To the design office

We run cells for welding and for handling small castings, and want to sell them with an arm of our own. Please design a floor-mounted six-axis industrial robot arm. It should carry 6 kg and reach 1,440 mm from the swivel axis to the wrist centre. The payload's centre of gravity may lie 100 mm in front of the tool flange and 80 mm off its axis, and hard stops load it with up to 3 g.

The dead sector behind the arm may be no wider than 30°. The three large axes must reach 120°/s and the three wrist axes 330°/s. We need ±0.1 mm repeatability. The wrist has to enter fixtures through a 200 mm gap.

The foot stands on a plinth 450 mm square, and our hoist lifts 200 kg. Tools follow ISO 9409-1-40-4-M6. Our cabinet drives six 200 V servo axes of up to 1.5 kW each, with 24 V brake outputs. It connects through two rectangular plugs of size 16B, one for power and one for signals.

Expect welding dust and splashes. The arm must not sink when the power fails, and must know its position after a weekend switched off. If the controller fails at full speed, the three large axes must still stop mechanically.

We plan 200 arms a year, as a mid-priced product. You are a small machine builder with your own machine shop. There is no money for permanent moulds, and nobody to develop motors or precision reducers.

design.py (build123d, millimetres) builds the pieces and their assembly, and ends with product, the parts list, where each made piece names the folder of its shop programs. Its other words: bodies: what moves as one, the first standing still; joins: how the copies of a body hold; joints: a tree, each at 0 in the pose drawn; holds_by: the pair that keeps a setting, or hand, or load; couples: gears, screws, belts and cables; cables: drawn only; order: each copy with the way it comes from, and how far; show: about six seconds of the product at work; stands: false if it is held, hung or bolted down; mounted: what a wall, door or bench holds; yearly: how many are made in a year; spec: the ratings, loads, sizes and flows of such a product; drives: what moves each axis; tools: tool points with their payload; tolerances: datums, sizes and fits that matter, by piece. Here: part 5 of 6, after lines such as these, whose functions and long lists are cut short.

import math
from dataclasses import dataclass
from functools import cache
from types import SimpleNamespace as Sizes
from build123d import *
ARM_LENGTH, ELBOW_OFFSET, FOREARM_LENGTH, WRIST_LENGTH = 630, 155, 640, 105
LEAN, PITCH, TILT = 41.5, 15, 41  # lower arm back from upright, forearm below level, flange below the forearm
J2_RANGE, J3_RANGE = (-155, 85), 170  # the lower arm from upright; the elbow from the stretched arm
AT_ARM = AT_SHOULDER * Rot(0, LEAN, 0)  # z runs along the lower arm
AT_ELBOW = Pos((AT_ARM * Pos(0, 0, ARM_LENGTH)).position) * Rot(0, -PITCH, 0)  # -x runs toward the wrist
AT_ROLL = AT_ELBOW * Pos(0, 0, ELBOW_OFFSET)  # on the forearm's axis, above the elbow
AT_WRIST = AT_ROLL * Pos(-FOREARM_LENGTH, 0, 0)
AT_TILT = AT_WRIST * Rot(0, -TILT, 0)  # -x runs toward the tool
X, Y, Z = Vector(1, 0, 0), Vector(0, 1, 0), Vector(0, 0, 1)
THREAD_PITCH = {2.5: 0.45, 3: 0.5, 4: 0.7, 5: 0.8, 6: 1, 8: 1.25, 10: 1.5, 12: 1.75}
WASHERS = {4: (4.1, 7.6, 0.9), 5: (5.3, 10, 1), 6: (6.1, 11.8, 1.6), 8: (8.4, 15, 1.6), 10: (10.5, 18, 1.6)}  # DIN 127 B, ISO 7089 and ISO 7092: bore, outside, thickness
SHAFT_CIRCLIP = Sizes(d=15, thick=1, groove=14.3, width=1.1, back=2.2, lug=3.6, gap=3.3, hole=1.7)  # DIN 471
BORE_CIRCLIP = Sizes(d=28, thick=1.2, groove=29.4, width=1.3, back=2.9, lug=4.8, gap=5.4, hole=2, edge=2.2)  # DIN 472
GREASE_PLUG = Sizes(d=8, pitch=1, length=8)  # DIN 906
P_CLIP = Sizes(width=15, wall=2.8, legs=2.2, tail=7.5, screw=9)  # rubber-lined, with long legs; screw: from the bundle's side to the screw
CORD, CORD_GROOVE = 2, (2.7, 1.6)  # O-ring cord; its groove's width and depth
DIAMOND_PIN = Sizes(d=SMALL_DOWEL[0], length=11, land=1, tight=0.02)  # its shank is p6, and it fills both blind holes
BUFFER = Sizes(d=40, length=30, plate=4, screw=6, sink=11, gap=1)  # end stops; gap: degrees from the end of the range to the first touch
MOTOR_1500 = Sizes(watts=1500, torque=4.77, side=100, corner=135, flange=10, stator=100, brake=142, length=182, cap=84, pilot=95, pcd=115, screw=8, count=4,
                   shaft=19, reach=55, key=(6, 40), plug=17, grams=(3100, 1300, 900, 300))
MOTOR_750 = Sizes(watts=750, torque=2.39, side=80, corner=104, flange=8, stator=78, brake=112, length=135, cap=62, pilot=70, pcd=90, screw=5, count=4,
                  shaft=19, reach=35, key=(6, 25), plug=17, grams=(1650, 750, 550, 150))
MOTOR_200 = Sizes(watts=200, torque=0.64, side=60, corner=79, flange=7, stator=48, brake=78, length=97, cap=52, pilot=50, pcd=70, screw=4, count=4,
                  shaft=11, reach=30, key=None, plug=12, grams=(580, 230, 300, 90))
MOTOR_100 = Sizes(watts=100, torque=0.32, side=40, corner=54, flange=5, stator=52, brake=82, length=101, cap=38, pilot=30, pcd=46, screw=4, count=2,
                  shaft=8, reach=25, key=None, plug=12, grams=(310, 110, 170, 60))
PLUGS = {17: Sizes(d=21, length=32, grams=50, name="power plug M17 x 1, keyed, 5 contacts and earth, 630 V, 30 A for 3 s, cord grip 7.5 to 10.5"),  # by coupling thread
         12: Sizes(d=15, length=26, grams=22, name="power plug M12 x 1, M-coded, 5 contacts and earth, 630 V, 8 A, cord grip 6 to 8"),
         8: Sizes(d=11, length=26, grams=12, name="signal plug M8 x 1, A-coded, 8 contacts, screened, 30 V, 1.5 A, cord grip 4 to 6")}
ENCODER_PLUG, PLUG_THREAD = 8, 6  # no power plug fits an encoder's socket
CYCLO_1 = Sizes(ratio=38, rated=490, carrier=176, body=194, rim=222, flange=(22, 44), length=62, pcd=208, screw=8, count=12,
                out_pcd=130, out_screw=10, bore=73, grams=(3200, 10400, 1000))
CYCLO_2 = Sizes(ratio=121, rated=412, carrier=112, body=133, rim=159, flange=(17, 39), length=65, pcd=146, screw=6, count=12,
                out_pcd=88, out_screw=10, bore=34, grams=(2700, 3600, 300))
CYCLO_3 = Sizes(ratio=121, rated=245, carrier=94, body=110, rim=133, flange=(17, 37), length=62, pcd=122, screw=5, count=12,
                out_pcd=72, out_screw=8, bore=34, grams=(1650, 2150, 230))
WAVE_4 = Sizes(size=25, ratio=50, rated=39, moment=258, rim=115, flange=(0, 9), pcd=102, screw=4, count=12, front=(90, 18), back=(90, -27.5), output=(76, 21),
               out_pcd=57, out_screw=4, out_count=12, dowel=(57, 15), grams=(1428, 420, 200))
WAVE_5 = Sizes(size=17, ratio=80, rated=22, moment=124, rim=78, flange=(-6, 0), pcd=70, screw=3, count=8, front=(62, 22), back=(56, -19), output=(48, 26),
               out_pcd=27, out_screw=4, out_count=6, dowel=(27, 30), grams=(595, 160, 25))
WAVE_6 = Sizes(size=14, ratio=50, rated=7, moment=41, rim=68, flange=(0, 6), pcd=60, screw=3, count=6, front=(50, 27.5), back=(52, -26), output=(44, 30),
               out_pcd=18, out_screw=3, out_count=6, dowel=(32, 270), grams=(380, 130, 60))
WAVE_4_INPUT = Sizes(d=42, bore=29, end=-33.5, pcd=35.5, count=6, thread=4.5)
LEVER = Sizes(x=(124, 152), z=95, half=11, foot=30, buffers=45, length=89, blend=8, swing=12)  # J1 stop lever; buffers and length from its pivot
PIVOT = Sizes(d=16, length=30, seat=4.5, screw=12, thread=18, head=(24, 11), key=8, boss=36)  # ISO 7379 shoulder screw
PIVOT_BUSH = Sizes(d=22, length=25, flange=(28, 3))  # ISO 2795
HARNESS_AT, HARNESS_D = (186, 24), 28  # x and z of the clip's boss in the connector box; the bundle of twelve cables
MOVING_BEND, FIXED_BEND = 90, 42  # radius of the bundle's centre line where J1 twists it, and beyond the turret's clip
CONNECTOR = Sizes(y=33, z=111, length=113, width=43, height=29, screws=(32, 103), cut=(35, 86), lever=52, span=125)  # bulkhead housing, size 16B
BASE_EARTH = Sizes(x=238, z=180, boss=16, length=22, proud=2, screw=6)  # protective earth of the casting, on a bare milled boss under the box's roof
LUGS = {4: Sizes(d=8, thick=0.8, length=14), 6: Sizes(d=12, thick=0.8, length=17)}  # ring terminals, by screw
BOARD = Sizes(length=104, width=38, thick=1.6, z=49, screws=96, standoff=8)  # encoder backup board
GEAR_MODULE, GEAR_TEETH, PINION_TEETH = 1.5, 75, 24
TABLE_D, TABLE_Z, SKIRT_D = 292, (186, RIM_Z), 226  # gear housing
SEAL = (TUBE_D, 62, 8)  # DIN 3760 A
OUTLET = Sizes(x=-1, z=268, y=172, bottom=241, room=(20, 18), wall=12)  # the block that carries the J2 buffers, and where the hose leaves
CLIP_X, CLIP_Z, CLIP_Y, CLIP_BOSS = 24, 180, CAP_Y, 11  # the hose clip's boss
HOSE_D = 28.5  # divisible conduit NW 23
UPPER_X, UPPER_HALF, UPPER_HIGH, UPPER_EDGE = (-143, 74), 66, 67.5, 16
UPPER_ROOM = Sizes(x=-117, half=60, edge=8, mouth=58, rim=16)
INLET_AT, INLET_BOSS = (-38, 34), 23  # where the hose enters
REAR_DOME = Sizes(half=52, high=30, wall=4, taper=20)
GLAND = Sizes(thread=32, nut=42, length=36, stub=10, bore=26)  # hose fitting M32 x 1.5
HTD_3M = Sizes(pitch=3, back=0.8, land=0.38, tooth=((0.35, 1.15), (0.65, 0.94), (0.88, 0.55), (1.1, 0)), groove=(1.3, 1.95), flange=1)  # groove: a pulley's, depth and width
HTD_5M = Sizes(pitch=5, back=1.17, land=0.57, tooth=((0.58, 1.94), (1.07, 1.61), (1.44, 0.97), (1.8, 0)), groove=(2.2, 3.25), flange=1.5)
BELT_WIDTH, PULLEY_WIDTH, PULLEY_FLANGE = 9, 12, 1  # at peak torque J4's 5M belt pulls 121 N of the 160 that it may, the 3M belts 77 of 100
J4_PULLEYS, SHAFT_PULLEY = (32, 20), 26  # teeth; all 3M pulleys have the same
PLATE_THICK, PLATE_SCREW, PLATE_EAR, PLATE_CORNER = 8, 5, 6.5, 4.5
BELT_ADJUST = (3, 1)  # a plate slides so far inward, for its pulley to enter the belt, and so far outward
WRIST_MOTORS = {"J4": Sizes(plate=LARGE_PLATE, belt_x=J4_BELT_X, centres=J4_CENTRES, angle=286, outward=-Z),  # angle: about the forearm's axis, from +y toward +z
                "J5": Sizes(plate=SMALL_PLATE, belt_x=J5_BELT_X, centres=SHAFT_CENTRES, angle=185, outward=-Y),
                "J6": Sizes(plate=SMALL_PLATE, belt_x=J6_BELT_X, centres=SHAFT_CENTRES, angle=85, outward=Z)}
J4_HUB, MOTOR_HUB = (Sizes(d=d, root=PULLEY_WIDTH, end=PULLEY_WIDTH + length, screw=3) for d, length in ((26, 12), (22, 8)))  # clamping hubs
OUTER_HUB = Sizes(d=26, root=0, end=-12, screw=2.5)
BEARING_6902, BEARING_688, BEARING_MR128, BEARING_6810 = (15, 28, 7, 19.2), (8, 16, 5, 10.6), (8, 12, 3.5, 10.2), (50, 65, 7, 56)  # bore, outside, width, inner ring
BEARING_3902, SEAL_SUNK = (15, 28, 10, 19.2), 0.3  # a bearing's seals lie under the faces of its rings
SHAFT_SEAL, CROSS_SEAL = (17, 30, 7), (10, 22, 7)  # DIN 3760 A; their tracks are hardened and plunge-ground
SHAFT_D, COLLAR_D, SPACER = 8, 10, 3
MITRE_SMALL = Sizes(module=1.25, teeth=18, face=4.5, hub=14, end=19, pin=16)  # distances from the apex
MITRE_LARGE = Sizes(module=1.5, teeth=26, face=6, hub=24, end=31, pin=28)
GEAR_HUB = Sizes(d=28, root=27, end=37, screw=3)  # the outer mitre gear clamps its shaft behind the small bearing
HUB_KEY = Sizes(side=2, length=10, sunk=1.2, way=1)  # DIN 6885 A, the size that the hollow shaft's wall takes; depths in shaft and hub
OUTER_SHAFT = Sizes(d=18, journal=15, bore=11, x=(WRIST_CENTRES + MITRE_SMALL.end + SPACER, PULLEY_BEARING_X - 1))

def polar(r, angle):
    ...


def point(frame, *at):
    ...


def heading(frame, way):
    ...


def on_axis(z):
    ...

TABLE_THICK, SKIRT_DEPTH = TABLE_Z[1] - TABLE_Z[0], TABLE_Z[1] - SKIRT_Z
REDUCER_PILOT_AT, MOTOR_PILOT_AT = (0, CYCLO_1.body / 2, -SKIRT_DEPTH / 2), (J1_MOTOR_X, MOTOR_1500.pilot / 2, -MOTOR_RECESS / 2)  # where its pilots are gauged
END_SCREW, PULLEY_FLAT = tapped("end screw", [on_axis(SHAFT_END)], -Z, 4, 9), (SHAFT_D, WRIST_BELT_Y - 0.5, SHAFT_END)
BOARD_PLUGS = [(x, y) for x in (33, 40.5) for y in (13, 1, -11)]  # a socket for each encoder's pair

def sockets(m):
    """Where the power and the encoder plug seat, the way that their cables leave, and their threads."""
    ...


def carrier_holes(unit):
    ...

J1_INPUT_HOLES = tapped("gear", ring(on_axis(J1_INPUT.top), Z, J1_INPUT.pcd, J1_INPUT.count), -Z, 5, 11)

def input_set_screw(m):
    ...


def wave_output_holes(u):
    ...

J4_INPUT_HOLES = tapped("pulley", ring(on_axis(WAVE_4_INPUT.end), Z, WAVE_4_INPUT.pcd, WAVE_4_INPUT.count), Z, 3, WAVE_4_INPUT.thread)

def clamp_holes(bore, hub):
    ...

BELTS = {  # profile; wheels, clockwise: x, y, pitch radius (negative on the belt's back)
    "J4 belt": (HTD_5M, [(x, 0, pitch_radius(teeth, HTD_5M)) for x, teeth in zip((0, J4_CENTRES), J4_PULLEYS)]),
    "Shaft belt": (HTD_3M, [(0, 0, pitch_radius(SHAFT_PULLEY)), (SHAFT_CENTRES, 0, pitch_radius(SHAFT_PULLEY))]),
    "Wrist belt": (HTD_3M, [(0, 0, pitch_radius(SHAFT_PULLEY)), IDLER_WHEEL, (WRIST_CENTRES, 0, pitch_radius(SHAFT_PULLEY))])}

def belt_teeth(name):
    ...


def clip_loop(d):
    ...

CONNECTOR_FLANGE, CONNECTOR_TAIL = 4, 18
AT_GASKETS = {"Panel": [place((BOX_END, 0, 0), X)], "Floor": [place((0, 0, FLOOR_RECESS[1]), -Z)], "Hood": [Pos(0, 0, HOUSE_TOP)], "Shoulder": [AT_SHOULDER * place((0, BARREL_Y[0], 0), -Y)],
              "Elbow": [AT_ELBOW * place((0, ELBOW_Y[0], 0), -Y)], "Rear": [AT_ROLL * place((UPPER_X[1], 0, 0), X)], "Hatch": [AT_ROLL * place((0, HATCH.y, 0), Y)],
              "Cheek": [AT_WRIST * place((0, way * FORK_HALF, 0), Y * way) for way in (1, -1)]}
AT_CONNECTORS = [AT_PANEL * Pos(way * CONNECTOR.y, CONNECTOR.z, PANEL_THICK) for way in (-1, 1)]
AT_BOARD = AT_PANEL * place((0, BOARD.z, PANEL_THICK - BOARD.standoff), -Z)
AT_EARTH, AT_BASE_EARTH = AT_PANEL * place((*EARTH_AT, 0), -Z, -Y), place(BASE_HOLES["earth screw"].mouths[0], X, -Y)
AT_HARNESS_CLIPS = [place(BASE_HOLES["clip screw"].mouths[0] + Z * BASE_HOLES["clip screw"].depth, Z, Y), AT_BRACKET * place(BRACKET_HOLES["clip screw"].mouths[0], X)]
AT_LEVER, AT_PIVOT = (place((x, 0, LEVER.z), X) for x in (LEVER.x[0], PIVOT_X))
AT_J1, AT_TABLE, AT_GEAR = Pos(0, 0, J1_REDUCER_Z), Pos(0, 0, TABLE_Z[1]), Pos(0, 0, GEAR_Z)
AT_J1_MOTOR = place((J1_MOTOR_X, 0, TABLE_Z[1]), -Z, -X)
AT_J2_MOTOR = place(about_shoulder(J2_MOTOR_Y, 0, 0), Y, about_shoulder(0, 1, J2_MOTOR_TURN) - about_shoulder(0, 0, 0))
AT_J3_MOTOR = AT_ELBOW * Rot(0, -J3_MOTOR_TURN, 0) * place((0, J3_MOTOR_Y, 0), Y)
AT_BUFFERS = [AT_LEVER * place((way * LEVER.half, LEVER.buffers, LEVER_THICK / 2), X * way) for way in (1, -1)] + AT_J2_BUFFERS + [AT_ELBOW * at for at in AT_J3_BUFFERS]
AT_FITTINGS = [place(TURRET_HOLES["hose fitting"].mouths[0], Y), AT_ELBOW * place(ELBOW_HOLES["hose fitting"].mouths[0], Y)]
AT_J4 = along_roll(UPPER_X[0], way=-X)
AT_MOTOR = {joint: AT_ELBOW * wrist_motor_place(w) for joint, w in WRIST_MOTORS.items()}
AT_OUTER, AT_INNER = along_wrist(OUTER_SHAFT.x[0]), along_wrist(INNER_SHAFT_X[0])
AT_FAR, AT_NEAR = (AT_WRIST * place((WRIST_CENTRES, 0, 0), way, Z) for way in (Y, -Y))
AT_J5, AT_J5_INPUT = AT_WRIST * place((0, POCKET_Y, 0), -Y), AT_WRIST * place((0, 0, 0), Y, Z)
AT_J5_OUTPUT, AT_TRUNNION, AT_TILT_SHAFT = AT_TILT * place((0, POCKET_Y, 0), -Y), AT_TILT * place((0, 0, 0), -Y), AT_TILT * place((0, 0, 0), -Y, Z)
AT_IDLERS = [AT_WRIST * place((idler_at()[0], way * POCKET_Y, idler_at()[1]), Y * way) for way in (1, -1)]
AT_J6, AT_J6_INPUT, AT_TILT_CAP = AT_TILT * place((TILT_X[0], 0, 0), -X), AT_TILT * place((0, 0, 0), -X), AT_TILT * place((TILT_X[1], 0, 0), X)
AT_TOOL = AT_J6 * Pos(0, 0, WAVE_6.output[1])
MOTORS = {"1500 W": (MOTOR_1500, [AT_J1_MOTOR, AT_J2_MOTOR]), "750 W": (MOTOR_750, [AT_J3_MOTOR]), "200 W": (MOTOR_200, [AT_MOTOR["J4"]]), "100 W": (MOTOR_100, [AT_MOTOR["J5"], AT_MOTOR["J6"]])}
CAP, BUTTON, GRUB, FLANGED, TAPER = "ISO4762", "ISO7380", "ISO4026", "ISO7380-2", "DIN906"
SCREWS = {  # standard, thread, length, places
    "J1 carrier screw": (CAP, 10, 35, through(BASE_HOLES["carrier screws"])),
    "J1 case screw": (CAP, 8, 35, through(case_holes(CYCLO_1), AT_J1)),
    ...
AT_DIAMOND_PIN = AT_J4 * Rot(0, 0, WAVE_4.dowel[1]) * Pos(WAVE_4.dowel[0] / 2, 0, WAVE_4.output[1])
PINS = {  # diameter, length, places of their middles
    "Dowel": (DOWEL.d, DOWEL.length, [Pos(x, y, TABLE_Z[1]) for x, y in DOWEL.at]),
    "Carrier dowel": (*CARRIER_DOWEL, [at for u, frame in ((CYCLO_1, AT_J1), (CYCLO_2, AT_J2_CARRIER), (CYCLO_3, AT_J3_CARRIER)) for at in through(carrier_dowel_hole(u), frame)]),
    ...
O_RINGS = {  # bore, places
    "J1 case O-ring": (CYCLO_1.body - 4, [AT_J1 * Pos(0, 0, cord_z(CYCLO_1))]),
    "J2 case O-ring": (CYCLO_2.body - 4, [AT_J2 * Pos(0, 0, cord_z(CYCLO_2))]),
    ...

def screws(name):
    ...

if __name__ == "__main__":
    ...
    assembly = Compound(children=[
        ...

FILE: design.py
        *screws("Cartridge screw"),  # Cartridge screw
        *screws("Idler screw"),  # Idler screw
        *screws("Cheek screw"),  # Cheek screw
        *screws("J5 unit screw"),  # J5 unit screw
        *screws("J5 output screw"),  # J5 output screw
        *screws("Trunnion screw"),  # Trunnion screw
        *screws("Tilt cap screw"),  # Tilt cap screw
        *screws("J6 unit screw"),  # J6 unit screw
        *screws("Flange screw"),  # Flange screw
        *screws("Pulley end screw"),  # Pulley end screw
        *screws("Clamp screw"),  # Clamp screw
        *screws("Small clamp screw"),  # Small clamp screw
        *screws("Deck plug"),  # Deck plug
        *screws("Nose plug"),  # Nose plug
        *screws("Bracket screw"),  # Bracket screw
        *screws("Guide screw"),  # Guide screw
        *screws("Panel screw"),  # Panel screw
        *screws("Connector screw"),  # Connector screw
        *screws("Earth screw"),  # Earth screw
        *screws("Base earth screw"),  # Base earth screw
        *screws("Board screw"),  # Board screw
        *screws("Floor screw"),  # Floor screw
    ])


# ================================================================ The product
GREY, CREAM, COOL = "#b9b3ab paint", "#d2cdb8 paint", "#b4b1b8 paint"
# The foundry stress-relieves the iron castings and heat-treats the aluminium ones to T6; their process lists leave that out
IRON, CAST, BAR, SHEET_ALU, STEEL, ALLOY = "ductile iron", "aluminium A356", "aluminium 6061-T6", "aluminium 5052-H32", "steel C45", "alloy steel 42CrMo4"
MADE = {"Base": (IRON, GREY), "Connector panel": ("mild steel S235", GREY), "Floor cover": ("steel DC01", GREY), "Battery board": ("FR4", "green plastic"),
        "Cable tube": (STEEL, "blackened steel"), "Centre gear": (ALLOY, "bright steel"), "J1 pinion": (ALLOY, "bright steel"), "Gear housing": (IRON, GREY),
        "Turret": (IRON, GREY), "J1 hood": (CAST, GREY), "Shoulder cover": (CAST, GREY), "Lower arm": (CAST, GREY), "Shoulder cap": (SHEET_ALU, GREY),
        "Elbow cap": (SHEET_ALU, GREY), "Elbow housing": (CAST, GREY), "Elbow cover": (CAST, GREY), "Rear cover": (CAST, GREY), "Belt hatch": (SHEET_ALU, GREY),
        "Motor plate": (BAR, "aluminium"), "J4 motor plate": (BAR, "aluminium"), "Forearm hub": (BAR, CREAM), "Forearm tube": (BAR, CREAM), "Bearing carrier": (BAR, "aluminium"),
        "Outer shaft": (ALLOY, "bright steel"), "Inner shaft": (ALLOY, "bright steel"), "Wrist fork": (CAST, COOL), "Cheek cover": (CAST, COOL),
        "Cartridge": (BAR, "aluminium"), "J5 cross shaft": (ALLOY, "bright steel"), "J6 cross shaft": (ALLOY, "bright steel"), "Spacer": (STEEL, "bright steel"),
        "Bearing sleeve": (STEEL, "bright steel"), "Idler post": (STEEL, "bright steel"),
        "Tilt housing": (BAR, COOL), "Trunnion": (STEEL, "bright steel"), "Tilt cap": (BAR, COOL), "Tool flange": (ALLOY, "nickel"),
        "Stop lever": (ALLOY, "blackened steel"), "Stop pin": (ALLOY, "blackened steel"), "Tube liner": ("acetal (POM)", "white plastic"), "Harness bracket": ("mild steel S235", "zinc steel"),
        "Harness guide": ("mild steel S235", "zinc steel"), **{f"{cover} gasket": ("rubber NBR", "black rubber") for cover in AT_GASKETS}}


def bought(name, grams, material="alloy steel", finish="bright steel", threads=(), **more):
    return {"bought": name, "material": material, "finish": finish, "grams": grams, **({"threads": list(threads)} if threads else {}), **more}


def thread(male, d, pitch, start, way, length):
    return {"male": male, "d": d, "pitch": pitch, "from": Vector(start), "to": Vector(start) + way * length}

def bought_pieces():
    pieces = {name: {"bought": f"{standard} M{d}x{length}", "finish": "zinc steel"} for name, (standard, d, length, _) in SCREWS.items()}
    pieces |= {name: bought(f"flanged button head screw ISO 7380-2 M{d}x{length}", 1.5, finish="zinc steel", threads=[thread(True, d, THREAD_PITCH[d], on_axis(0), -Z, length)])
               for name, (standard, d, length, _) in SCREWS.items() if standard == FLANGED}
    pieces |= {name: bought("taper screw plug DIN906 M8x1, steel, hexagon socket 4", 2.5, "mild steel S235", "blackened steel",
                            [thread(True, GREASE_PLUG.d, GREASE_PLUG.pitch, on_axis(0), -Z, GREASE_PLUG.length)]) for name in ("Grease plug", "Deck plug", "Nose plug")}
    pieces |= {name: {"bought": f"ISO2338 {d}x{length}"} for name, (d, length, _) in PINS.items()}
    pieces |= {name: {"bought": f"ORING {bore}x{CORD}"} for name, (bore, _) in O_RINGS.items()}
    for size, (m, _) in MOTORS.items():
        name = f"AC servo motor 200 V {size}, {m.torque} N m, {m.side} flange, with oil seal, 24 V brake, 17-bit absolute encoder and thermal protector"
        spigots = [thread(True, d, 1, at, way, PLUG_THREAD) for at, way, d in sockets(m)]
        pieces |= {f"Stator {size}": bought(name, m.grams[0], finish="black paint"), f"Rotor {size}": bought(name, m.grams[1]),
                   f"Brake {size}": bought(name, m.grams[2], finish="dark grey paint", threads=spigots * bool(m.key)),
                   f"Encoder {size}": bought(name, m.grams[3], "aluminium 6061", "#a02020 paint", spigots * (not m.key))}
    for piece, d in (("Plug M17", 17), ("Plug M12", 12), ("Encoder plug", ENCODER_PLUG)):
        pieces[piece] = bought(f"circular {PLUGS[d].name}", PLUGS[d].grams, "brass", "nickel", [thread(False, d, 1, on_axis(0), Z, PLUG_THREAD)])
    for joint, u, m in (("J1", CYCLO_1, None), ("J2", CYCLO_2, MOTOR_1500), ("J3", CYCLO_3, MOTOR_750)):
        name = f"cycloidal reducer{'' if m else ', hollow'}, {u.ratio} to 1, {u.rated} N m, with angular contact main bearings and lip seal"
        pieces |= {f"{joint} reducer case": bought(name, u.grams[0], finish="grey steel"), f"{joint} reducer carrier": bought(name, u.grams[1], threads=carrier_holes(u).threads()),
                   f"{joint} reducer input": bought(name, u.grams[2], threads=(input_set_screw(m) if m else J1_INPUT_HOLES).threads())}
    for joint, u, holes in (("J4", WAVE_4, J4_INPUT_HOLES.threads()), ("J5", WAVE_5, END_SCREW.threads()), ("J6", WAVE_6, [])):
        name = f"strain wave reducer, {'hollow' if u is WAVE_4 else 'shaft input'} unit {u.size}, {u.ratio} to 1, {u.rated} N m, sealed, with crossed roller bearing for {u.moment} N m"
        pieces |= {f"{joint} reducer housing": bought(name, u.grams[0], finish="grey steel"), f"{joint} reducer output": bought(name, u.grams[1], threads=wave_output_holes(u).threads()),
                   f"{joint} reducer input": bought(name, u.grams[2], threads=holes)}
    for piece, g, bore, hub, grams in (("Outer mitre gear", MITRE_LARGE, OUTER_SHAFT.journal, GEAR_HUB, 85), ("J5 mitre gear", MITRE_LARGE, SHAFT_D, None, 70), ("J6 mitre gear", MITRE_SMALL, SHAFT_D, None, 15)):
        pieces[piece] = bought(f"mitre gear, hardened, module {g.module}, {g.teeth} teeth, bore {bore}, with {'keyway and clamping hub' if hub else 'a soft hub for pinning'}", grams,
                               threads=clamp_holes(bore, hub)["thread"].threads() if hub else ())
    light, strong = ("aluminium 6061", "aluminium"), (STEEL, "blackened steel")
    for piece, belt, teeth, bore, hub, metal, grams in (
            ("J4 pulley", HTD_5M, J4_PULLEYS[0], WAVE_4_INPUT.bore, None, light, 40), ("J4 motor pulley", HTD_5M, J4_PULLEYS[1], MOTOR_200.shaft, J4_HUB, strong, 85),
            ("Outer shaft pulley", HTD_3M, SHAFT_PULLEY, OUTER_SHAFT.journal, OUTER_HUB, strong, 52), ("Inner shaft pulley", HTD_3M, SHAFT_PULLEY, SHAFT_D, None, light, 12),
            ("Motor pulley", HTD_3M, SHAFT_PULLEY, MOTOR_100.shaft, MOTOR_HUB, light, 17), ("Wrist pulley", HTD_3M, SHAFT_PULLEY, SHAFT_D, None, light, 12)):
        extras = "with clamping hub, " * bool(hub) + "keyway, " * (hub is OUTER_HUB)
        pieces[piece] = bought(f"timing pulley HTD {belt.pitch}M, {teeth} teeth, {BELT_WIDTH} mm belt, {extras}finished to bore {bore}", grams, *metal, clamp_holes(bore, hub)["thread"].threads() if hub else ())
    for piece, grams in (("J4 belt", 7), ("Shaft belt", 3), ("Wrist belt", 7)):
        count, pitch = belt_teeth(piece), BELTS[piece][0].pitch
        pieces[piece] = bought(f"timing belt round-tooth {pitch} mm, {BELT_WIDTH} wide, endless, {count * pitch} long, {count} teeth", grams, "rubber", "black rubber", flexible=True)
    for piece, standard, c, grams in (("Shaft circlip", "DIN 471", SHAFT_CIRCLIP, 0.7), ("Bore circlip", "DIN 472", BORE_CIRCLIP, 1.8)):
        pieces[piece] = bought(f"{piece.lower()} {standard} {c.d} x {c.thick}, groove {c.groove} x {c.width}", grams, "spring steel", "blackened spring steel", flexible=True)
    for part in ("inner", "outer"):
        pieces |= {f"{kind} bearing {part}": bought("ball bearing {}-2RS, {} x {} x {}, sealed".format(number, *sizes), grams, "bearing steel")
                   for kind, number, sizes, grams in (("Shaft", "6902", BEARING_6902, 8), ("Cross", "688", BEARING_688, 2), ("Idler", "3902", BEARING_3902, 11), ("Small", "MR128", BEARING_MR128, 0.6))}
        pieces[f"Tilt bearing {part}"] = bought("thin section bearing 50 x 65 x 7, radial, 6.1 kN, sealed, C3", 26, "bearing steel")
    return pieces | {
        "Connector": bought("heavy-duty connector, bulkhead housing 16B with two levers and modular crimp insert, 8 contacts 40 A and 20 contacts 16 A, 500 V", 360, "aluminium A380", "black paint"),
        "Signal connector": bought("heavy-duty connector, bulkhead housing 16B with two levers and crimp insert, 72 contacts, 250 V 10 A", 330, "aluminium A380", "black paint"),
        "Standoff": {"bought": f"STANDOFF M3x{BOARD.standoff}"},
        **{name: bought("radial shaft seal DIN 3760 A {} x {} x {}".format(*seal), grams, "rubber NBR", "black rubber")
           for name, seal, grams in (("Lip seal", SEAL, 18), ("Shaft seal", SHAFT_SEAL, 6), ("Cross shaft seal", CROSS_SEAL, 4))},
        "V-ring": bought(f"V-ring seal V-300L, free bore 270, stretched onto a {TABLE_D} mm shaft", 25, "rubber NBR", "black rubber"),
        "Buffer": bought(f"stop buffer, polyurethane 95 Shore A on a steel plate, {BUFFER.d} x {BUFFER.length}, 200 J, 30 kN", 75, "TPU", "black rubber"),
        "Pivot screw": bought(f"shoulder screw ISO 7379 {PIVOT.d} x {PIVOT.length}, M{PIVOT.screw}, class 12.9", 98, finish="blackened steel",
                              threads=[thread(True, PIVOT.screw, THREAD_PITCH[PIVOT.screw], on_axis(-PIVOT.length), -Z, PIVOT.thread)]),
        "Diamond pin": bought(f"diamond locating pin, hardened and ground, {DIAMOND_PIN.d} x {DIAMOND_PIN.length}, shank p6", 0.9),
        "Pivot bush": bought(f"flanged plain bush ISO 2795, oiled, {PIVOT.d} x {PIVOT_BUSH.d} x {PIVOT_BUSH.length}", 36, "sintered bronze", "bronze"),
        "Hose fitting": bought("divisible conduit fitting M32 x 1.5 for NW 23, with seal and cable strain relief", 30, "PA6", "#b9b3ab plastic", [thread(True, GLAND.thread, 1.5, on_axis(0), -Z, GLAND.stub)]),
        **{name: bought(f"ring terminal M{d}, 2.5 mm2", grams, "copper", "tin") for name, d, grams in (("Earth lug", 4, 1), ("Base earth lug", BASE_EARTH.screw, 1.5))},
        **{name: bought("spring lock washer M{}, DIN 127 B, {} x {} x {}".format(d, *WASHERS[d]), grams, "spring steel", "zinc steel")
           for name, d, grams in (("Earth washer", 4, 0.2), ("Base earth washer", BASE_EARTH.screw, 0.8))},
        "Plate washer": {"bought": f"ISO7089 M{PLATE_SCREW}"},
        "Hub key": bought(f"parallel key DIN6885 A {HUB_KEY.side} x {HUB_KEY.side} x {HUB_KEY.length}, steel C45", 0.3, STEEL),
        **{f"{joint} washer": bought("hardened washer ISO 7092 M{}, {} x {} x {}".format(d, *WASHERS[d]), 2) for joint, d in (("J2", 10), ("J3", 8))},
        **{name: bought(f"rubber-lined hose clip with long legs, for {d} mm, band {P_CLIP.width}, screw M6", grams, "steel", "zinc steel") for name, d, grams in (("Hose clip", HOSE_D, 18), ("Harness clip", HARNESS_D, 23))}}


def one(*names):
    """Copies by name: a screw's or pin's name gives all its copies, (name, 1, 3) a choice, and any other name its first copy."""
    out, tables = [], SCREWS | PINS
    for name in names:
        name, *numbers = name if isinstance(name, tuple) else (name, *range(1, len(tables[name][-1]) + 1 if name in tables else 2))
        out += [f"{name}-{k}" for k in numbers]
    return out


def motor(size, k=1):
    return (f"Stator {size}", k), (f"Brake {size}", k), (f"Encoder {size}", k)


SIX, EIGHT = range(1, 7), range(1, 9)
BODIES = {
    "base": one("Base"),
    "stop lever": one("Stop lever", "Pivot screw", ("Buffer", 1, 2), ("Buffer screw", 1, 2)),
    "turret": one("Turret", "Gear housing", "J1 reducer case", "J1 case screw", "J1 case O-ring", "Lip seal", "V-ring", "Stop pin", "Dowel", "Turret screw", "J1 hood", "Hood gasket", "Hood screw",
                  "Shoulder cover", "Shoulder gasket", "Shoulder cover screw", "J2 reducer case", "J2 case screw", "J2 case O-ring", *motor("1500 W"), *motor("1500 W", 2), "Large motor screw",
                  ("Large motor O-ring", 1, 2), ("Plug M17", 1, 2), ("Encoder plug", 1, 2), ("Buffer", 3, 4), ("Buffer screw", 3, 4), ("Grease plug", 1, 2, 3), "Hose fitting", "Harness bracket", "Bracket screw",
                  ("Harness clip", 2), ("Clip screw", 3)),
    "J1 input": one("J1 reducer input", "Centre gear", "Centre gear screw"),
    "J1 rotor": one("Rotor 1500 W", "J1 pinion", ("Pinion set screw", 1)),
    "J2 rotor": one(("Rotor 1500 W", 2), "J2 reducer input", ("Pinion set screw", 2)),
    "lower arm": one("Lower arm", "J2 reducer carrier", "J3 reducer carrier", "J2 carrier screw", "J3 carrier screw", ("Carrier dowel", 2, 3), "Shoulder cap", "Elbow cap", "Arm cap screw",
                     ("Grease plug", 5, 6), ("J2 washer", *EIGHT), ("J3 washer", *EIGHT), ("Arm O-ring", 1, 2), "Hose clip", ("Clip screw", 1)),
    "elbow": one("Elbow housing", "Elbow cover", "Elbow gasket", "Elbow cover screw", "Rear cover", "Rear gasket", "Rear cover screw", "Belt hatch", "Hatch gasket", "Hatch screw", ("Hose fitting", 2),
                 "J3 reducer case", "J3 case screw", "J3 case O-ring", *motor("750 W"), "J3 motor screw", "J3 motor O-ring", ("Plug M17", 3), ("Plug M12", 1, 2, 3), ("Encoder plug", 3, 4, 5, 6), ("Buffer", 5, 6),
                 ("Buffer screw", 5, 6), ("Grease plug", 4), "Nose plug", "J4 reducer housing", "J4 unit screw", "J4 unit O-ring", "J4 motor plate", ("Motor plate", 1, 2), "Plate screw", *motor("200 W"), *motor("100 W"),
                 *motor("100 W", 2), "J4 motor screw", "Small motor screw", ("Plate washer", *SIX), "J4 belt", ("Shaft belt", 1, 2)),
    "J3 rotor": one("Rotor 750 W", "J3 reducer input", ("Pinion set screw", 3)),
    "J4 input": one("J4 reducer input", "J4 pulley", "J4 pulley screw"),
    "J4 rotor": one("Rotor 200 W", "J4 motor pulley", ("Clamp screw", 1)),
    "J5 rotor": one("Rotor 100 W", "Motor pulley", ("Clamp screw", 2)),
    "J6 rotor": one(("Rotor 100 W", 2), ("Motor pulley", 2), ("Clamp screw", 3)),
    "forearm": one("Forearm hub", "J4 reducer output", "Hub screw", "Forearm tube", "Tube screw", "Diamond pin", ("Small dowel", 3, 4), "Bearing carrier", "Carrier O-ring", "Shaft seal", "Bore circlip",
                   ("Shaft bearing outer", 1, 2), "Wrist fork", "Fork screw", ("Wrist grease plug", 1, 2), ("Cheek cover", 1, 2), ("Cheek gasket", 1, 2), "Cheek screw", ("Cartridge", 1, 2),
                   ("Cartridge O-ring", 1, 2), ("Cross shaft seal", 1, 2), "Cartridge screw", ("Cross bearing outer", 1, 2, 3, 4), ("Idler bearing inner", 1, 2), ("Idler post", 1, 2),
                   "Idler screw", ("Wrist belt", 1, 2), "J5 reducer housing", "J5 unit screw", "Tilt bearing outer"),
    "outer shaft": one("Outer shaft", ("Shaft bearing inner", 1, 2), "Small bearing outer", ("Cross bearing outer", 7), "Outer mitre gear", "Outer shaft pulley", ("Hub key", 1, 2),
                       ("Clamp screw", 4), "Small clamp screw", "Shaft circlip"),
    "inner shaft": one("Inner shaft", "Small bearing inner", ("Cross bearing inner", 7), ("Spacer", 4, 5), "J6 mitre gear", ("Mitre pin", 1), "Inner shaft pulley", ("Pulley end screw", 5)),
    "J5 cross shaft": one("J5 cross shaft", "J5 mitre gear", "J5 mitre pin", ("Cross bearing inner", 1, 2), "Bearing sleeve", "Spacer", "Wrist pulley", ("Pulley end screw", 1)),
    "J6 cross shaft": one("J6 cross shaft", ("J6 mitre gear", 2), ("Mitre pin", 2), ("Cross bearing inner", 3, 4), ("Bearing sleeve", 2), ("Spacer", 2),
                          ("Wrist pulley", 2), ("Pulley end screw", 2)),
    "J5 input": one("J5 reducer input", ("Wrist pulley", 4), ("Pulley end screw", 4)),
    "J5 idler": one("Idler bearing outer"),
    "J6 idler": one(("Idler bearing outer", 2)),
    "wrist": one("Tilt housing", "J5 reducer output", "J5 output screw", ("Small dowel", 1), "Trunnion", "Trunnion O-ring", ("Cross shaft seal", 3), "Trunnion screw", "Tilt bearing inner",
                 ("Cross bearing outer", 5, 6), "Tilt cap", "Cap O-ring", "Tilt cap screw", ("Wrist grease plug", 3, 4), "J6 reducer housing", "J6 unit screw", "J6 unit O-ring"),
    "J6 tilt shaft": one(("J6 cross shaft", 2), ("J6 mitre gear", 3), ("Mitre pin", 3), ("Cross bearing inner", 5, 6), ("Bearing sleeve", 3), ("Spacer", 3),
                         ("Wrist pulley", 3), ("Pulley end screw", 3)),
    "J6 input": one("J6 reducer input", ("J6 mitre gear", 4), ("Mitre pin", 4)),
    "flange": one("Tool flange", "J6 reducer output", "Flange screw", ("Small dowel", 2)),
}
ROLL, TOOL_WAY = heading(AT_ROLL, X), heading(AT_TILT, X)
FOLD = LEAN + 90 + PITCH  # the elbow's angle from the stretched arm


def hinge(name, on, moves, frame, axis, limits=None):
    return {"name": name, "type": "hinge", "on": on, "moves": moves, "at": frame.position, "axis": axis, **({"range": limits} if limits else {})}


def spinner(name, on, frame, axis):
    return hinge(name, on, name, frame, axis)


def couple(follows, drive, follower, driver, **how):
    return {"follows": follows, "drive": drive, "between": one(follower, driver), **how}


def drive(joint, size, k, rated, peak, speed, **more):
    return {"joint": joint, "by": one((f"Stator {size}", k), (f"Rotor {size}", k)), "rated": rated, "peak": peak, "speed": speed, "brake": True, **more}


def put(way, travel, *names):
    return {"put": one(*names), "from": way, "travel": travel}


def first(*names):
    return {"put": one(*names)}


def group(name, way, travel, *steps):
    """What is built on the bench, and then goes in as one."""
    return [{"group": name, "steps": [s for step in steps for s in (step if isinstance(step, list) else [step])]}, {"put": ["@" + name], "from": way, "travel": travel}]


def drive_in(name, *numbers):
    """Screws go in along their own axis."""
    numbers = numbers or range(1, len(SCREWS[name][3]) + 1)
    return put(heading(SCREWS[name][3][numbers[0] - 1], Z), SCREWS[name][2] + 2, (name, *numbers))


def press_in(name, k=1, side=1):
    """A pin goes in along its own axis."""
    return put(heading(PINS[name][2][k - 1], Z) * side, PINS[name][1] + 2, (name, k))


def swing_in(name, side, lift=2, *numbers):
    """Screws that come in from two sides, and then go in along their axis."""
    places = SCREWS[name][3]
    middle = sum((at.position for at in places), Vector()) / len(places)
    return [{"put": one((name, *[k for k in numbers or range(1, len(places) + 1) if (places[k - 1].position - middle).dot(way) > 0])),
             "path": [heading(places[0], Z) * (SCREWS[name][2] + lift), way * 120]} for way in (side, -side)]


def stretch(*names):
    return {"put": one(*names), "in_place": "opened"}


def wind(*names):
    return {"put": one(*names), "in_place": "wound"}


def bearing(kind, k):
    return (f"{kind} bearing inner", k), (f"{kind} bearing outer", k)


def cross_group(name, k, frame, housing, o_ring, shaft, gear, pin, *first_on):
    """A cartridge with its seals, two bearings, cross shaft and mitre gear."""
    out = heading(frame, Z)
    return group(name, out, 70, first(housing), *first_on, stretch(o_ring), put(-out, 20, *bearing("Cross", 2 * k - 1)), put(-out, 14, ("Cross shaft seal", k)), put(out, 22, ("Bearing sleeve", k)),
                 put(out, 8, *bearing("Cross", 2 * k)), group(f"{name}'s shaft", -out, 60, first(shaft), put(-out, 18, gear), press_in(*pin)),
                 put(out, 15, ("Spacer", k)), put(out, 12, ("Wrist pulley", k)), drive_in("Pulley end screw", k))


def shut(way, travel, name, gasket, *screws):
    return [put(way, travel, gasket), put(way, travel, name), drive_in(*screws)]


def motor_group(name, size, k, pinion, screw, way, travel):
    return group(name, way, travel, first(*motor(size, k), (f"Rotor {size}", k)), put(-way, 60, pinion), drive_in("Pinion set screw", screw))


def wrist_motor(joint, size, k, pulley, plate, screws, belt, *path):
    """The belt hangs on its centre pulley, in sight from behind. The motor comes in alone, hooks its pulley into the belt, and is drawn outward to tighten it."""
    count, inward = int(joint[1]) - 3, -heading(AT_MOTOR[joint], Y)
    ears, moves = (2 * count - 1, 2 * count), [(BELT_ADJUST[0], 0), *path]
    return [stretch(belt),
            {"group": f"{joint} motor", "steps": [first(*motor(size, k), (f"Rotor {size}", k)), put(-ROLL, 30, pulley), drive_in("Clamp screw", count), put(-ROLL, 40, plate), drive_in(*screws)]},
            {"put": [f"@{joint} motor"], "path": [inward * lift + ROLL * back for lift, back in moves]}, put(ROLL, 10, ("Plate washer", *ears)), drive_in("Plate screw", *ears)]


ORDER = [step for steps in [
    first("Base"), drive_in("Deck plug"), drive_in("Grease plug", 7), put(Z, 10, "Drain O-ring"), put(X, 120, "Pivot bush"),
    put(X, 100, "Base earth lug"), put(X, 100, "Base earth washer"), drive_in("Base earth screw"),
    {"group": "stop lever", "steps": [first("Stop lever"), *[step for k, way in ((1, Y), (2, -Y)) for step in (put(way, 10, ("Buffer", k)), drive_in("Buffer screw", k))]]},
    {"put": ["@stop lever"], "path": [-X * 60, Z * 160]}, put(X, 120, "Pivot screw"),
    group("cable tube", Z, 170, first("Cable tube"), put(-Z, 160, "Tube liner"), stretch("Tube O-ring")),
    group("J1 drive", Z, 160, first("J1 reducer case", "J1 reducer carrier", "J1 reducer input"), stretch("J1 case O-ring"), press_in("Carrier dowel"), put(Z, 10, "Centre gear"),
          drive_in("Centre gear screw"),
          group("gear housing", Z, 70, first("Gear housing"), put(-Z, 10, "Lip seal"), put(Z, 15, "Dowel"), put(Z, 40, "Stop pin"), stretch("V-ring"), drive_in("Grease plug", 1, 2)),
          drive_in("J1 case screw")),
    drive_in("J1 carrier screw"),
    # The harness goes in ready made: its plugs pass the liner one at a time, and its hose and fittings close round it. It is clipped at its two marks, untwisted with J1 at zero.
    put(Z, 10, "Harness bracket"), drive_in("Bracket screw"), put(X, 100, ("Harness clip", 2)), drive_in("Clip screw", 3), put(Z, 10, "Large motor O-ring"),
    motor_group("J1 motor", "1500 W", 1, "J1 pinion", 1, Z, 70), drive_in("Large motor screw", 1, 2, 3, 4), put(-Z, 10, "Plug M17", "Encoder plug"),
    put(Z, 200, "Turret"), swing_in("Turret screw", Y, 4, 1, 2, 3, 4, 5), put(Z, 120, ("Turret screw", 6)), put(Y, 15, "Hose fitting"),
    *[step for k in (3, 4) for step in (put(heading(AT_BUFFERS[k - 1], Z), 5, ("Buffer", k)), drive_in("Buffer screw", k))],
    group("J2 reducer", Y, 70, first("J2 reducer case", "J2 reducer carrier"), stretch("J2 case O-ring"), press_in("Carrier dowel", 2)), drive_in("J2 case screw"),
    drive_in("Grease plug", 3), put(-Y, 110, ("Large motor O-ring", 2)),
    group("J2 motor", -Y, 200, first(*motor("1500 W", 2), ("Rotor 1500 W", 2)), put(Y, 60, "J2 reducer input"), drive_in("Pinion set screw", 2), put(Y, 10, ("Plug M17", 2), ("Encoder plug", 2))),
    drive_in("Large motor screw", 5, 6, 7, 8),
    group("lower arm", Y, 70, first("Lower arm"), put(-Y, 10, ("Arm O-ring", 1, 2))), put(Y, 60, ("J2 washer", *EIGHT)), drive_in("J2 carrier screw"),
    group("elbow", -Y, 70, first("Elbow housing"),
          group("J3 reducer", Y, 70, first("J3 reducer case", "J3 reducer carrier"), stretch("J3 case O-ring"), press_in("Carrier dowel", 3)), drive_in("J3 case screw"),
          *[step for k in (5, 6) for step in (put(heading(AT_BUFFERS[k - 1], Z), 5, ("Buffer", k)), drive_in("Buffer screw", k))],
          drive_in("Grease plug", 4), drive_in("Nose plug"), put(-Y, 70, "J3 motor O-ring"), motor_group("J3 motor", "750 W", 1, "J3 reducer input", 3, -Y, 150), drive_in("J3 motor screw")),
    put(Y, 60, ("J3 washer", *EIGHT)), drive_in("J3 carrier screw"),
    group("J4 unit", -ROLL, 50, first("J4 reducer housing", "J4 reducer output", "J4 reducer input"), stretch("J4 unit O-ring"), put(ROLL, 10, "J4 pulley"), drive_in("J4 pulley screw")),
    # The pins of J4 to J6 are pressed into the driven pieces on the bench, so that no press force passes a reducer's bearing.
    drive_in("J4 unit screw"), group("forearm hub", -ROLL, 25, first("Forearm hub"), put(-heading(AT_DIAMOND_PIN, Z), 12, "Diamond pin"), press_in("Small dowel", 3)), drive_in("Hub screw"),
    put(-ROLL, 30, "Forearm tube"), swing_in("Tube screw", heading(AT_ROLL, Z)),
    # The carrier is packed with grease between its sealed bearing and its lip seal. Each cross shaft passes its seal's lip on a tapered fitting sleeve.
    group("shafts", -ROLL, 420, first("Outer shaft"),
          group("carrier", -ROLL, 70, first("Bearing carrier"), put(-ROLL, 15, *bearing("Shaft", 1)), put(-ROLL, 10, "Bore circlip"), put(ROLL, 10, "Shaft seal"), stretch("Carrier O-ring")),
          put(Y, 5, "Hub key"), put(-ROLL, 25, "Outer mitre gear"), drive_in("Clamp screw", 4),
          put(ROLL, 85, *bearing("Shaft", 2)), put(ROLL, 80, "Shaft circlip"), put(Y, 5, ("Hub key", 2)), put(ROLL, 20, "Outer shaft pulley"), drive_in("Small clamp screw"),
          group("inner shaft", -ROLL, 420, first("Inner shaft"), put(-ROLL, 20, *bearing("Small", 1)), put(-ROLL, 15, ("Spacer", 4)), put(-ROLL, 12, "J6 mitre gear"), press_in("Mitre pin")),
          put(ROLL, 20, *bearing("Cross", 7)), put(ROLL, 15, ("Spacer", 5)), put(ROLL, 12, "Inner shaft pulley"), drive_in("Pulley end screw", 5)),
    # The wrist's motors go in one at a time, before the harness enters the elbow. In service they come out in the reverse order, with the elbow's plugs pulled and their leads laid aside.
    wrist_motor("J4", "200 W", 1, "J4 motor pulley", "J4 motor plate", ("J4 motor screw",), "J4 belt", (0, 25), (20, 0), (0, 170)),
    wrist_motor("J5", "100 W", 1, "Motor pulley", "Motor plate", ("Small motor screw", 1, 2), "Shaft belt", (0, 180)),
    wrist_motor("J6", "100 W", 2, ("Motor pulley", 2), ("Motor plate", 2), ("Small motor screw", 3, 4), ("Shaft belt", 2), (0, 170)),
    put(Y, 15, ("Hose fitting", 2)),
    *[{"put": one((plug, 3)), "path": [heading(AT_ROLL, move) for move in (Y * 35, X * back, Z * 105, X * 60)]} for plug, back in (("Plug M17", 38), ("Encoder plug", 13))],
    put(ROLL, 50, ("Plug M12", 1, 2, 3), ("Encoder plug", 4, 5, 6)),
    group("wrist", -ROLL, 80, first("Wrist fork"), press_in("Small dowel", 4), group("tilt housing", -ROLL, 130, first("Tilt housing"), press_in("Small dowel", 1, -1)),
          put(Y, 50, "J5 reducer housing", "J5 reducer output", "J5 reducer input"), drive_in("J5 unit screw"), drive_in("J5 output screw"),
          put(Y, 12, ("Wrist pulley", 4)), drive_in("Pulley end screw", 4),
          cross_group("trunnion", 3, AT_TILT_SHAFT, "Trunnion", "Trunnion O-ring", ("J6 cross shaft", 2), ("J6 mitre gear", 3), ("Mitre pin", 3), put(Y, 25, *bearing("Tilt", 1))),
          drive_in("Trunnion screw"),
          group("J6 unit", -TOOL_WAY, 60, first("J6 reducer housing", "J6 reducer output", "J6 reducer input"), stretch("J6 unit O-ring"), put(TOOL_WAY, 12, ("J6 mitre gear", 4)),
                press_in("Mitre pin", 4)),
          drive_in("J6 unit screw"), group("tool flange", -TOOL_WAY, 8, first("Tool flange"), press_in("Small dowel", 2, -1)), drive_in("Flange screw"),
          group("tilt cap", TOOL_WAY, 8, first("Tilt cap"), stretch("Cap O-ring")), drive_in("Tilt cap screw")),
    swing_in("Fork screw", heading(AT_ROLL, Z)),
    cross_group("J5 cartridge", 1, AT_FAR, "Cartridge", "Cartridge O-ring", "J5 cross shaft", "J5 mitre gear", ("J5 mitre pin", 1)), drive_in("Cartridge screw", 1, 2, 3, 4),
    cross_group("J6 cartridge", 2, AT_NEAR, ("Cartridge", 2), ("Cartridge O-ring", 2), "J6 cross shaft", ("J6 mitre gear", 2), ("Mitre pin", 2)), drive_in("Cartridge screw", 5, 6, 7, 8),
    wind("Wrist belt"), wind(("Wrist belt", 2)),
    *[step for k, way in ((1, Y), (2, -Y)) for step in (group(f"idler {k}", way, 25, first(("Idler post", k)), put(way, 8, *bearing("Idler", k))), drive_in("Idler screw", k))],
    *[drive_in("Wrist grease plug", k) for k in (1, 2, 3, 4)],  # both gear rooms are filled a third with semi-fluid grease, into which the gears dip
    shut(Y, 20, "Cheek cover", "Cheek gasket", "Cheek screw", 1, 2, 3), shut(-Y, 20, ("Cheek cover", 2), ("Cheek gasket", 2), "Cheek screw", 4, 5, 6),
    shut(Y, 20, "Belt hatch", "Hatch gasket", "Hatch screw"), put(Y, 10, "Hose clip"), drive_in("Clip screw", 1),
    {"put": one("Harness clip"), "path": [Z * 5, X * 100]}, {"put": one(("Clip screw", 2)), "path": [Z * 14, X * 100]}, put(X, 10, "Panel gasket"),
    group("panel", X, 40, first("Connector panel"), put(X, 10, ("Standoff", 1, 2)), put(X, 25, "Connector", "Signal connector"), drive_in("Connector screw"), put(-X, 10, "Battery board"),
          drive_in("Board screw"), put(-X, 10, "Earth lug"), put(-X, 10, "Earth washer"), drive_in("Earth screw")),
    drive_in("Panel screw"), put(-Z, 60, "Harness guide"), drive_in("Guide screw"), shut(-Z, 10, "Floor cover", "Floor gasket", "Floor screw"),
    drive_in("Grease plug", 5, 6), put(Y, 10, "Shoulder cap", "Elbow cap"), drive_in("Arm cap screw"),
    shut(ROLL, 20, "Rear cover", "Rear gasket", "Rear cover screw"), shut(-Y, 90, "Elbow cover", "Elbow gasket", "Elbow cover screw"),
    shut(-Y, 100, "Shoulder cover", "Shoulder gasket", "Shoulder cover screw"), shut(Z, 90, "J1 hood", "Hood gasket", "Hood screw"),
] for step in (steps if isinstance(steps, list) else [steps])]
PRESSED = [("Lip seal", "Gear housing"), ("Shaft seal", "Bearing carrier"), ("V-ring", "Gear housing"), ("Tube liner", "Cable tube"), ("Pivot bush", "Base"),
           ("Tilt bearing inner", "Trunnion"), ("Tilt bearing outer", "Wrist fork"), ("Shaft bearing outer", "Bearing carrier"), ("Small bearing outer", "Outer shaft"), ("J5 mitre pin", "J5 mitre gear"),
           *[pair for k in (1, 2) for pair in ((("Dowel", k), "Gear housing"), (("Standoff", k), "Connector panel"), (("Idler bearing inner", k), ("Idler post", k)),
                                               (("Shaft bearing inner", k), "Outer shaft"))],
           *[pair for k, bush in enumerate(("Cartridge", ("Cartridge", 2), "Trunnion"), 1)
             for pair in ((("Cross bearing outer", 2 * k - 1), bush), (("Cross shaft seal", k), bush), (("Carrier dowel", k), f"J{k} reducer carrier"))],
           *[(("Small dowel", k), piece) for k, piece in enumerate(("Tilt housing", "Tool flange", "Forearm hub", "Wrist fork"), 1)], ("Diamond pin", "Forearm hub"),
           *[(("Mitre pin", k), ("J6 mitre gear", k)) for k in (1, 2, 3, 4)]]
PUSHED = [("Small bearing inner", "Inner shaft")]
CLAMPED = [("J4 motor pulley", "Rotor 200 W"), *[(("Motor pulley", k), ("Rotor 100 W", k)) for k in (1, 2)], ("Outer mitre gear", "Outer shaft"), ("Outer shaft pulley", "Outer shaft")]


# ================================================================ Cables
def way_point(body, at, way, side, frame=Location()):
    """A point on a cable's way; side says how a bundle lies round it."""
    way, side = heading(frame, Vector(way).normalized()), heading(frame, Vector(side))
    return body, point(frame, *at), way, (side - way * side.dot(way)).normalized()


def beside(points, u=0.0, v=0.0):
    return [[body, at + side * u + side.cross(way) * v, way] for body, at, way, side in points]


def bend(start, toward, r, angle):
    """The points of an arc that leaves start toward this side."""
    body, at, way, side = start
    axis, steps = Axis((0, 0, 0), way.cross(toward)), math.ceil(angle / 30)
    spoke = way.cross(axis.direction) * r
    return [(body, at - spoke + spoke.rotate(axis, turn), way.rotate(axis, turn), side.rotate(axis, turn)) for turn in (angle * (k + 1) / steps for k in range(steps))]


def jog(start, aside, r):
    """Two opposite arcs, which move a run aside."""
    angle = math.degrees(math.acos(1 - aside.length / (2 * r)))
    out = bend(start, aside, r, angle)
    return out + bend(out[-1], -aside, r, angle)


def hairpin(drop, end):
    """A lead comes down at drop (x, y), and turns up in a half circle to end."""
    start = way_point(end[0], (*drop, end[1].Z), -Z, X)
    span = end[1] - start[1]
    return beside([start, *bend(start, span, span.length / 2, 180)])


def plug_end(body, frame, m, k):
    at, way, size = sockets(m)[k]
    return [body, point(frame, at + way * PLUGS[size].length), -heading(frame, way)]


CABLE_D = {"J1": (10, 5.5), "J2": (10, 5.5), "J3": (8, 5.5), "J4": (6.5, 5.5), "J5": (6.5, 5.5), "J6": (6.5, 5.5)}  # power and brake; encoder
IN_HARNESS = {"J1": ((-7.5, -5), (-2, -11)), "J2": ((-7.5, 5), (-1, 11)), "J3": ((9, -4), (4, 0.5)), "J4": ((1, -5.5), (-1.5, 0)), "J5": ((6, 9), (1, 5.5)),
              "J6": ((9.5, 3.5), (5, -10))}  # x and y of each cable in the tube: the two thickest lie on the outside of the bend below it
SAG = Sizes(x=-3.5, z=21.5)  # the harness bends up from just over the floor cover to the liner's far side
BOX_CLIP, TURRET_CLIP = (point(at, -HARNESS_D / 2 - P_CLIP.screw, 0, clip_loop(HARNESS_D)) for at in AT_HARNESS_CLIPS)
# J1 twists the harness between its two clips, where the cables lie loose and greased: down the saddle, up the tube, and on past the J1 motor's plugs.
HARNESS = [way_point("base", BOX_CLIP + X * way * P_CLIP.width / 2, -X, Z) for way in (1, -1)]
HARNESS += jog(HARNESS[-1], Z * (SAG.z - BOX_CLIP.Z), MOVING_BEND) + [way_point("base", (SAG.x + MOVING_BEND, 0, SAG.z), -X, Z)]
HARNESS += bend(HARNESS[-1], Z, MOVING_BEND, 90) + [way_point("turret", on_axis(sum(TABLE_Z) / 2), Z, X)]

HARNESS += jog(HARNESS[-1], Vector(TURRET_CLIP.X, TURRET_CLIP.Y), MOVING_BEND) + [way_point("turret", TURRET_CLIP + Z * way * P_CLIP.width / 2, Z, X) for way in (-1, 1)]
HARNESS += bend(HARNESS[-1], Vector(OUTLET.x - TURRET_CLIP.X, 2 * FIXED_BEND), FIXED_BEND, 180)  # beyond the clip it turns with the turret, and arches down to its branches


def contact(joint, k):
    pin = int(joint[1]) - 1
    return point(AT_CONNECTORS[k], 8 * (-1) ** pin, 13 * (pin // 2) + 8, -CONNECTOR_TAIL)


def through_base(joint, k):
    """From a contact of connector k through the box's clip, the cable tube and the turret's clip, to the end of the arch."""
    start, (x, y) = contact(joint, k), IN_HARNESS[joint][k]
    return [["base", start, Vector(-0.8, 0, -0.6)], ["base", Vector(start.X - 16, start.Y, start.Z - 32), -Z]] + beside(HARNESS, x, -y)


def cable(d, finish, *parts):
    return {"d": d, "finish": finish, "through": [p for part in parts for p in part]}


HOSE_START, HOSE_END = (point(frame, 0, 0, GLAND.length) for frame in AT_FITTINGS)
HOSE = [way_point("turret", HOSE_START, Y, X), way_point("turret", (-35, 330, 322), (-0.5, 0.4, 0.77), X), way_point("lower arm", (-105, 275, 440), (-0.05, -0.8, 0.6), X),
        way_point("lower arm", (CLIP_X - HOSE_D / 2 - P_CLIP.screw, CLIP_Y + clip_loop(HOSE_D), CLIP_Z), Z, X, AT_ARM),
        way_point("elbow", (178, 296, 776), (0.5, 0.15, 0.85), X), way_point("elbow", (222, 284, 946), (0.1, -0.2, 0.98), X),
        way_point("elbow", (186, 178, 1039), (-0.4, -0.9, 0.12), X), way_point("elbow", HOSE_END, -Y, X)]
IN_BUNDLE = [(0, 0)] + [polar(7.5, 90 + 360 * k / 7) for k in range(7)]  # the cables of the upper arm, in the hose
DROPS = {"J1": ((15, 63), (20, 57)), "J2": ((-20, 50), (-20, 32))}  # x and y where these motors' leads come down from the arch, to turn up to their plugs
LOOP_END = UPPER_X[1] + REAR_DOME.high - REAR_DOME.wall - 5  # the leads of the wrist's motors turn round in the rear cover's dome
WAY_OUT = [way_point("turret", (OUTLET.x, HARNESS[-1][1].Y, OUTLET.z + FIXED_BEND), -Z, X)]
WAY_OUT += bend(WAY_OUT[0], Y, FIXED_BEND, 90)
INLET = [way_point("elbow", (INLET_AT[0] + x, y, z), way, side, AT_ROLL) for x, y, z, way, side in (  # along the far wall, into the free room between the J4 and J6 motors
    (0, UPPER_ROOM.half, INLET_AT[1], -Y, X), (21, 33, 13, (1, 0, -1), (1, math.sqrt(2), 1)), (56, 33, 0, X, (0, 1, 1)))]


def motor_cable(joint, k):
    """The power and brake cable (k = 0) or the encoder cable (k = 1) of an axis."""
    d, finish, way = CABLE_D[joint][k], ("#e07818 rubber", "#2e8b46 rubber")[k], through_base(joint, k)
    if joint == "J1":
        return cable(d, finish, way, hairpin(DROPS[joint][k], plug_end("turret", AT_J1_MOTOR, MOTOR_1500, k)))
    if joint == "J2":
        end = plug_end("turret", AT_J2_MOTOR, MOTOR_1500, k)
        return cable(d, finish, way, hairpin(DROPS[joint][k], ["turret", end[1] + Vector(0, 36, -36)]), [end])
    way += beside(WAY_OUT + HOSE + INLET, *IN_BUNDLE[2 * (int(joint[1]) - 3) + k])
    if joint == "J3":
        end = plug_end("elbow", AT_J3_MOTOR, MOTOR_750, k)
        down = way[-1][1] + heading(AT_ROLL, Vector(33 - 9 * k, 7, -33 + 7 * k))  # behind the J4 motor
        return cable(d, finish, way, [["elbow", down, heading(AT_ROLL, -Z)], end])
    end = plug_end("elbow", AT_MOTOR[joint], WRIST_MOTORS[joint].plate.motor, k)
    level = way[-1][1] + ROLL * (end[1] - way[-1][1]).dot(ROLL)
    across, room = end[1] - level, LOOP_END - (level - AT_ROLL.position).dot(ROLL)
    return cable(d, finish, way, [["elbow", level, ROLL], ["elbow", level + across / 2 + ROLL * min(across.length / 2, room), across.normalized()], end])


CABLES = [cable(HOSE_D, "#a9a7b0 plastic", beside(HOSE)), *[motor_cable(f"J{axis}", k) for axis in range(1, 7) for k in (0, 1)],
          *[cable(2, "red rubber", [["base", point(AT_BOARD, x, y, 8), -X], ["base", point(AT_BOARD, x, y - 14, 22), Z], ["base", contact(joint, 1) - Z * 4, Vector(0.8, 0, 0.6)]])
            for joint, (x, y) in zip(CABLE_D, BOARD_PLUGS)],
          cable(3, "#9ab82a rubber", [["base", point(AT_EARTH, LUGS[4].length, 0, 2.2), -Z], ["base", Vector(240, 0, 92), -X], ["base", Vector(224, -17, 90), -Y], ["base", point(AT_CONNECTORS[0], 0, -21, -CONNECTOR_TAIL), X]]),
          cable(3, "#9ab82a rubber", [["base", point(AT_BASE_EARTH, LUGS[BASE_EARTH.screw].length, 0, 2.2), -Y], ["base", Vector(232, -CONNECTOR.y, 164), -Z],
                                      ["base", point(AT_CONNECTORS[0], 0, 36, -CONNECTOR_TAIL), X]])]

product = {
    "name": "Six-axis industrial robot arm, 6 kg, 1440 mm",
    "yearly": 200,
    "pieces": {name: {"folder": name.lower().replace(" ", "_"), "material": material, "finish": finish} for name, (material, finish) in MADE.items()} | bought_pieces(),
    # The gear housing's two pilots set the centre distance of J1's spur gears.
    "tolerances": {"Gear housing": {"datums": [(SKIRT_D / 2 - 2, 0, -SKIRT_DEPTH), REDUCER_PILOT_AT],
                                    "features": [{"at": REDUCER_PILOT_AT, "size": "H7"}, {"at": MOTOR_PILOT_AT, "size": "H7", "position": 0.04}]}},
    "bodies": BODIES,
    "joins": [[*one(a, b), "press"] for a, b in PRESSED + PUSHED] + [[*one(a, b), "clamp"] for a, b in CLAMPED],
    # J1, J2 and J3 meet their buffers within a degree past these ranges, and from full speed with the payload stop within 10 degrees more.
    # With the elbow folded, the controller must keep J2 from swinging the wrist into the base.
    "joints": [
        hinge("J1", "base", "turret", Location(), Z, [-170, 170]),
        hinge("J2", "turret", "lower arm", AT_ARM, Y, [end - LEAN for end in J2_RANGE]),
        hinge("J3", "lower arm", "elbow", AT_ELBOW, Y, [FOLD - J3_RANGE, FOLD]),
        hinge("J4", "elbow", "forearm", AT_J4, ROLL, [-210, 210]),
        hinge("J5", "forearm", "wrist", AT_WRIST, Y, [TILT - 130, TILT + 130]),
        hinge("J6", "wrist", "flange", AT_TOOL, TOOL_WAY, [-2700, 2700]),
        {**hinge("stop lever", "base", "stop lever", AT_PIVOT, X, [-LEVER.swing, LEVER.swing]), "holds_by": one("Buffer", "Base")},
        spinner("J1 input", "turret", AT_GEAR, Z), spinner("J1 rotor", "turret", AT_J1_MOTOR, Z), spinner("J2 rotor", "turret", AT_J2_MOTOR, Y), spinner("J3 rotor", "elbow", AT_J3_MOTOR, Y),
        spinner("J4 input", "elbow", AT_J4, ROLL), *[spinner(f"{joint} rotor", "elbow", frame, ROLL) for joint, frame in AT_MOTOR.items()],
        spinner("outer shaft", "forearm", AT_OUTER, ROLL), spinner("inner shaft", "forearm", AT_INNER, ROLL), spinner("J5 cross shaft", "forearm", AT_FAR, Y),
        spinner("J6 cross shaft", "forearm", AT_NEAR, Y), spinner("J5 input", "forearm", AT_J5, Y), spinner("J5 idler", "forearm", AT_IDLERS[0], Y), spinner("J6 idler", "forearm", AT_IDLERS[1], Y),
        spinner("J6 tilt shaft", "wrist", AT_TILT_SHAFT, Y), spinner("J6 input", "wrist", AT_J6, TOOL_WAY)],
    # J4 also turns the shafts of J5 and J6 against their motors, and J5 turns the last mitre pair; the controller adds these turns, which the couples leave out
    "couples": [
        couple("J1 input", "J1", "J1 reducer input", "J1 reducer carrier", ratio=-CYCLO_1.ratio, unit=True),
        couple("J1 rotor", "J1 input", "J1 pinion", "Centre gear", ratio=-GEAR_TEETH / PINION_TEETH),
        couple("J2 rotor", "J2", "J2 reducer input", "J2 reducer carrier", ratio=CYCLO_2.ratio, unit=True),
        couple("J3 rotor", "J3", "J3 reducer input", "J3 reducer carrier", ratio=-CYCLO_3.ratio, unit=True),
        couple("J4 input", "J4", "J4 reducer input", "J4 reducer output", ratio=-WAVE_4.ratio, unit=True),
        couple("J4 rotor", "J4 input", "J4 motor pulley", "J4 pulley", belt="J4 belt-1"),
        couple("J5 input", "J5", "J5 reducer input", "J5 reducer output", ratio=-WAVE_5.ratio, unit=True),
        couple("J5 cross shaft", "J5 input", "Wrist pulley", ("Wrist pulley", 4), belt="Wrist belt-1"),
        couple("outer shaft", "J5 cross shaft", "Outer mitre gear", "J5 mitre gear", ratio=-1),
        couple("J5 rotor", "outer shaft", "Motor pulley", "Outer shaft pulley", belt="Shaft belt-1"),
        couple("J5 idler", "J5 input", "Idler bearing outer", ("Wrist pulley", 4), belt="Wrist belt-1", crossed=True),
        couple("J6 input", "J6", "J6 reducer input", "J6 reducer output", ratio=-WAVE_6.ratio, unit=True),
        couple("J6 tilt shaft", "J6 input", ("J6 mitre gear", 3), ("J6 mitre gear", 4), ratio=-1),
        couple("J6 cross shaft", "J6 tilt shaft", ("Wrist pulley", 2), ("Wrist pulley", 3), belt="Wrist belt-2"),
        couple("J6 idler", "J6 tilt shaft", ("Idler bearing outer", 2), ("Wrist pulley", 3), belt="Wrist belt-2", crossed=True),
        couple("inner shaft", "J6 cross shaft", "J6 mitre gear", ("J6 mitre gear", 2), ratio=1),
        couple("J6 rotor", "inner shaft", ("Motor pulley", 2), "Inner shaft pulley", belt="Shaft belt-2")],
    # Each rating is the lower of the reducer's, and of the motor's times ratio and efficiency (0.8 for J1 to J3, 0.6 to 0.7 in the wrist). J6 turns with J4 as well as J5
    "drives": [drive("J1", "1500 W", 1, 440, 1200, 140), drive("J2", "1500 W", 2, 412, 1029, 160), drive("J3", "750 W", 1, 230, 612, 170), drive("J4", "200 W", 1, 30, 90, 450),
               drive("J5", "100 W", 1, 16, 43, 375, **{"with": "J4"}), drive("J6", "100 W", 2, 7, 23, 550, **{"with": "J5"})],
    "tools": [{"on": "Tool flange-1", "at": point(AT_TILT, -WRIST_LENGTH, 0, 0), "payload_kg": 6}],
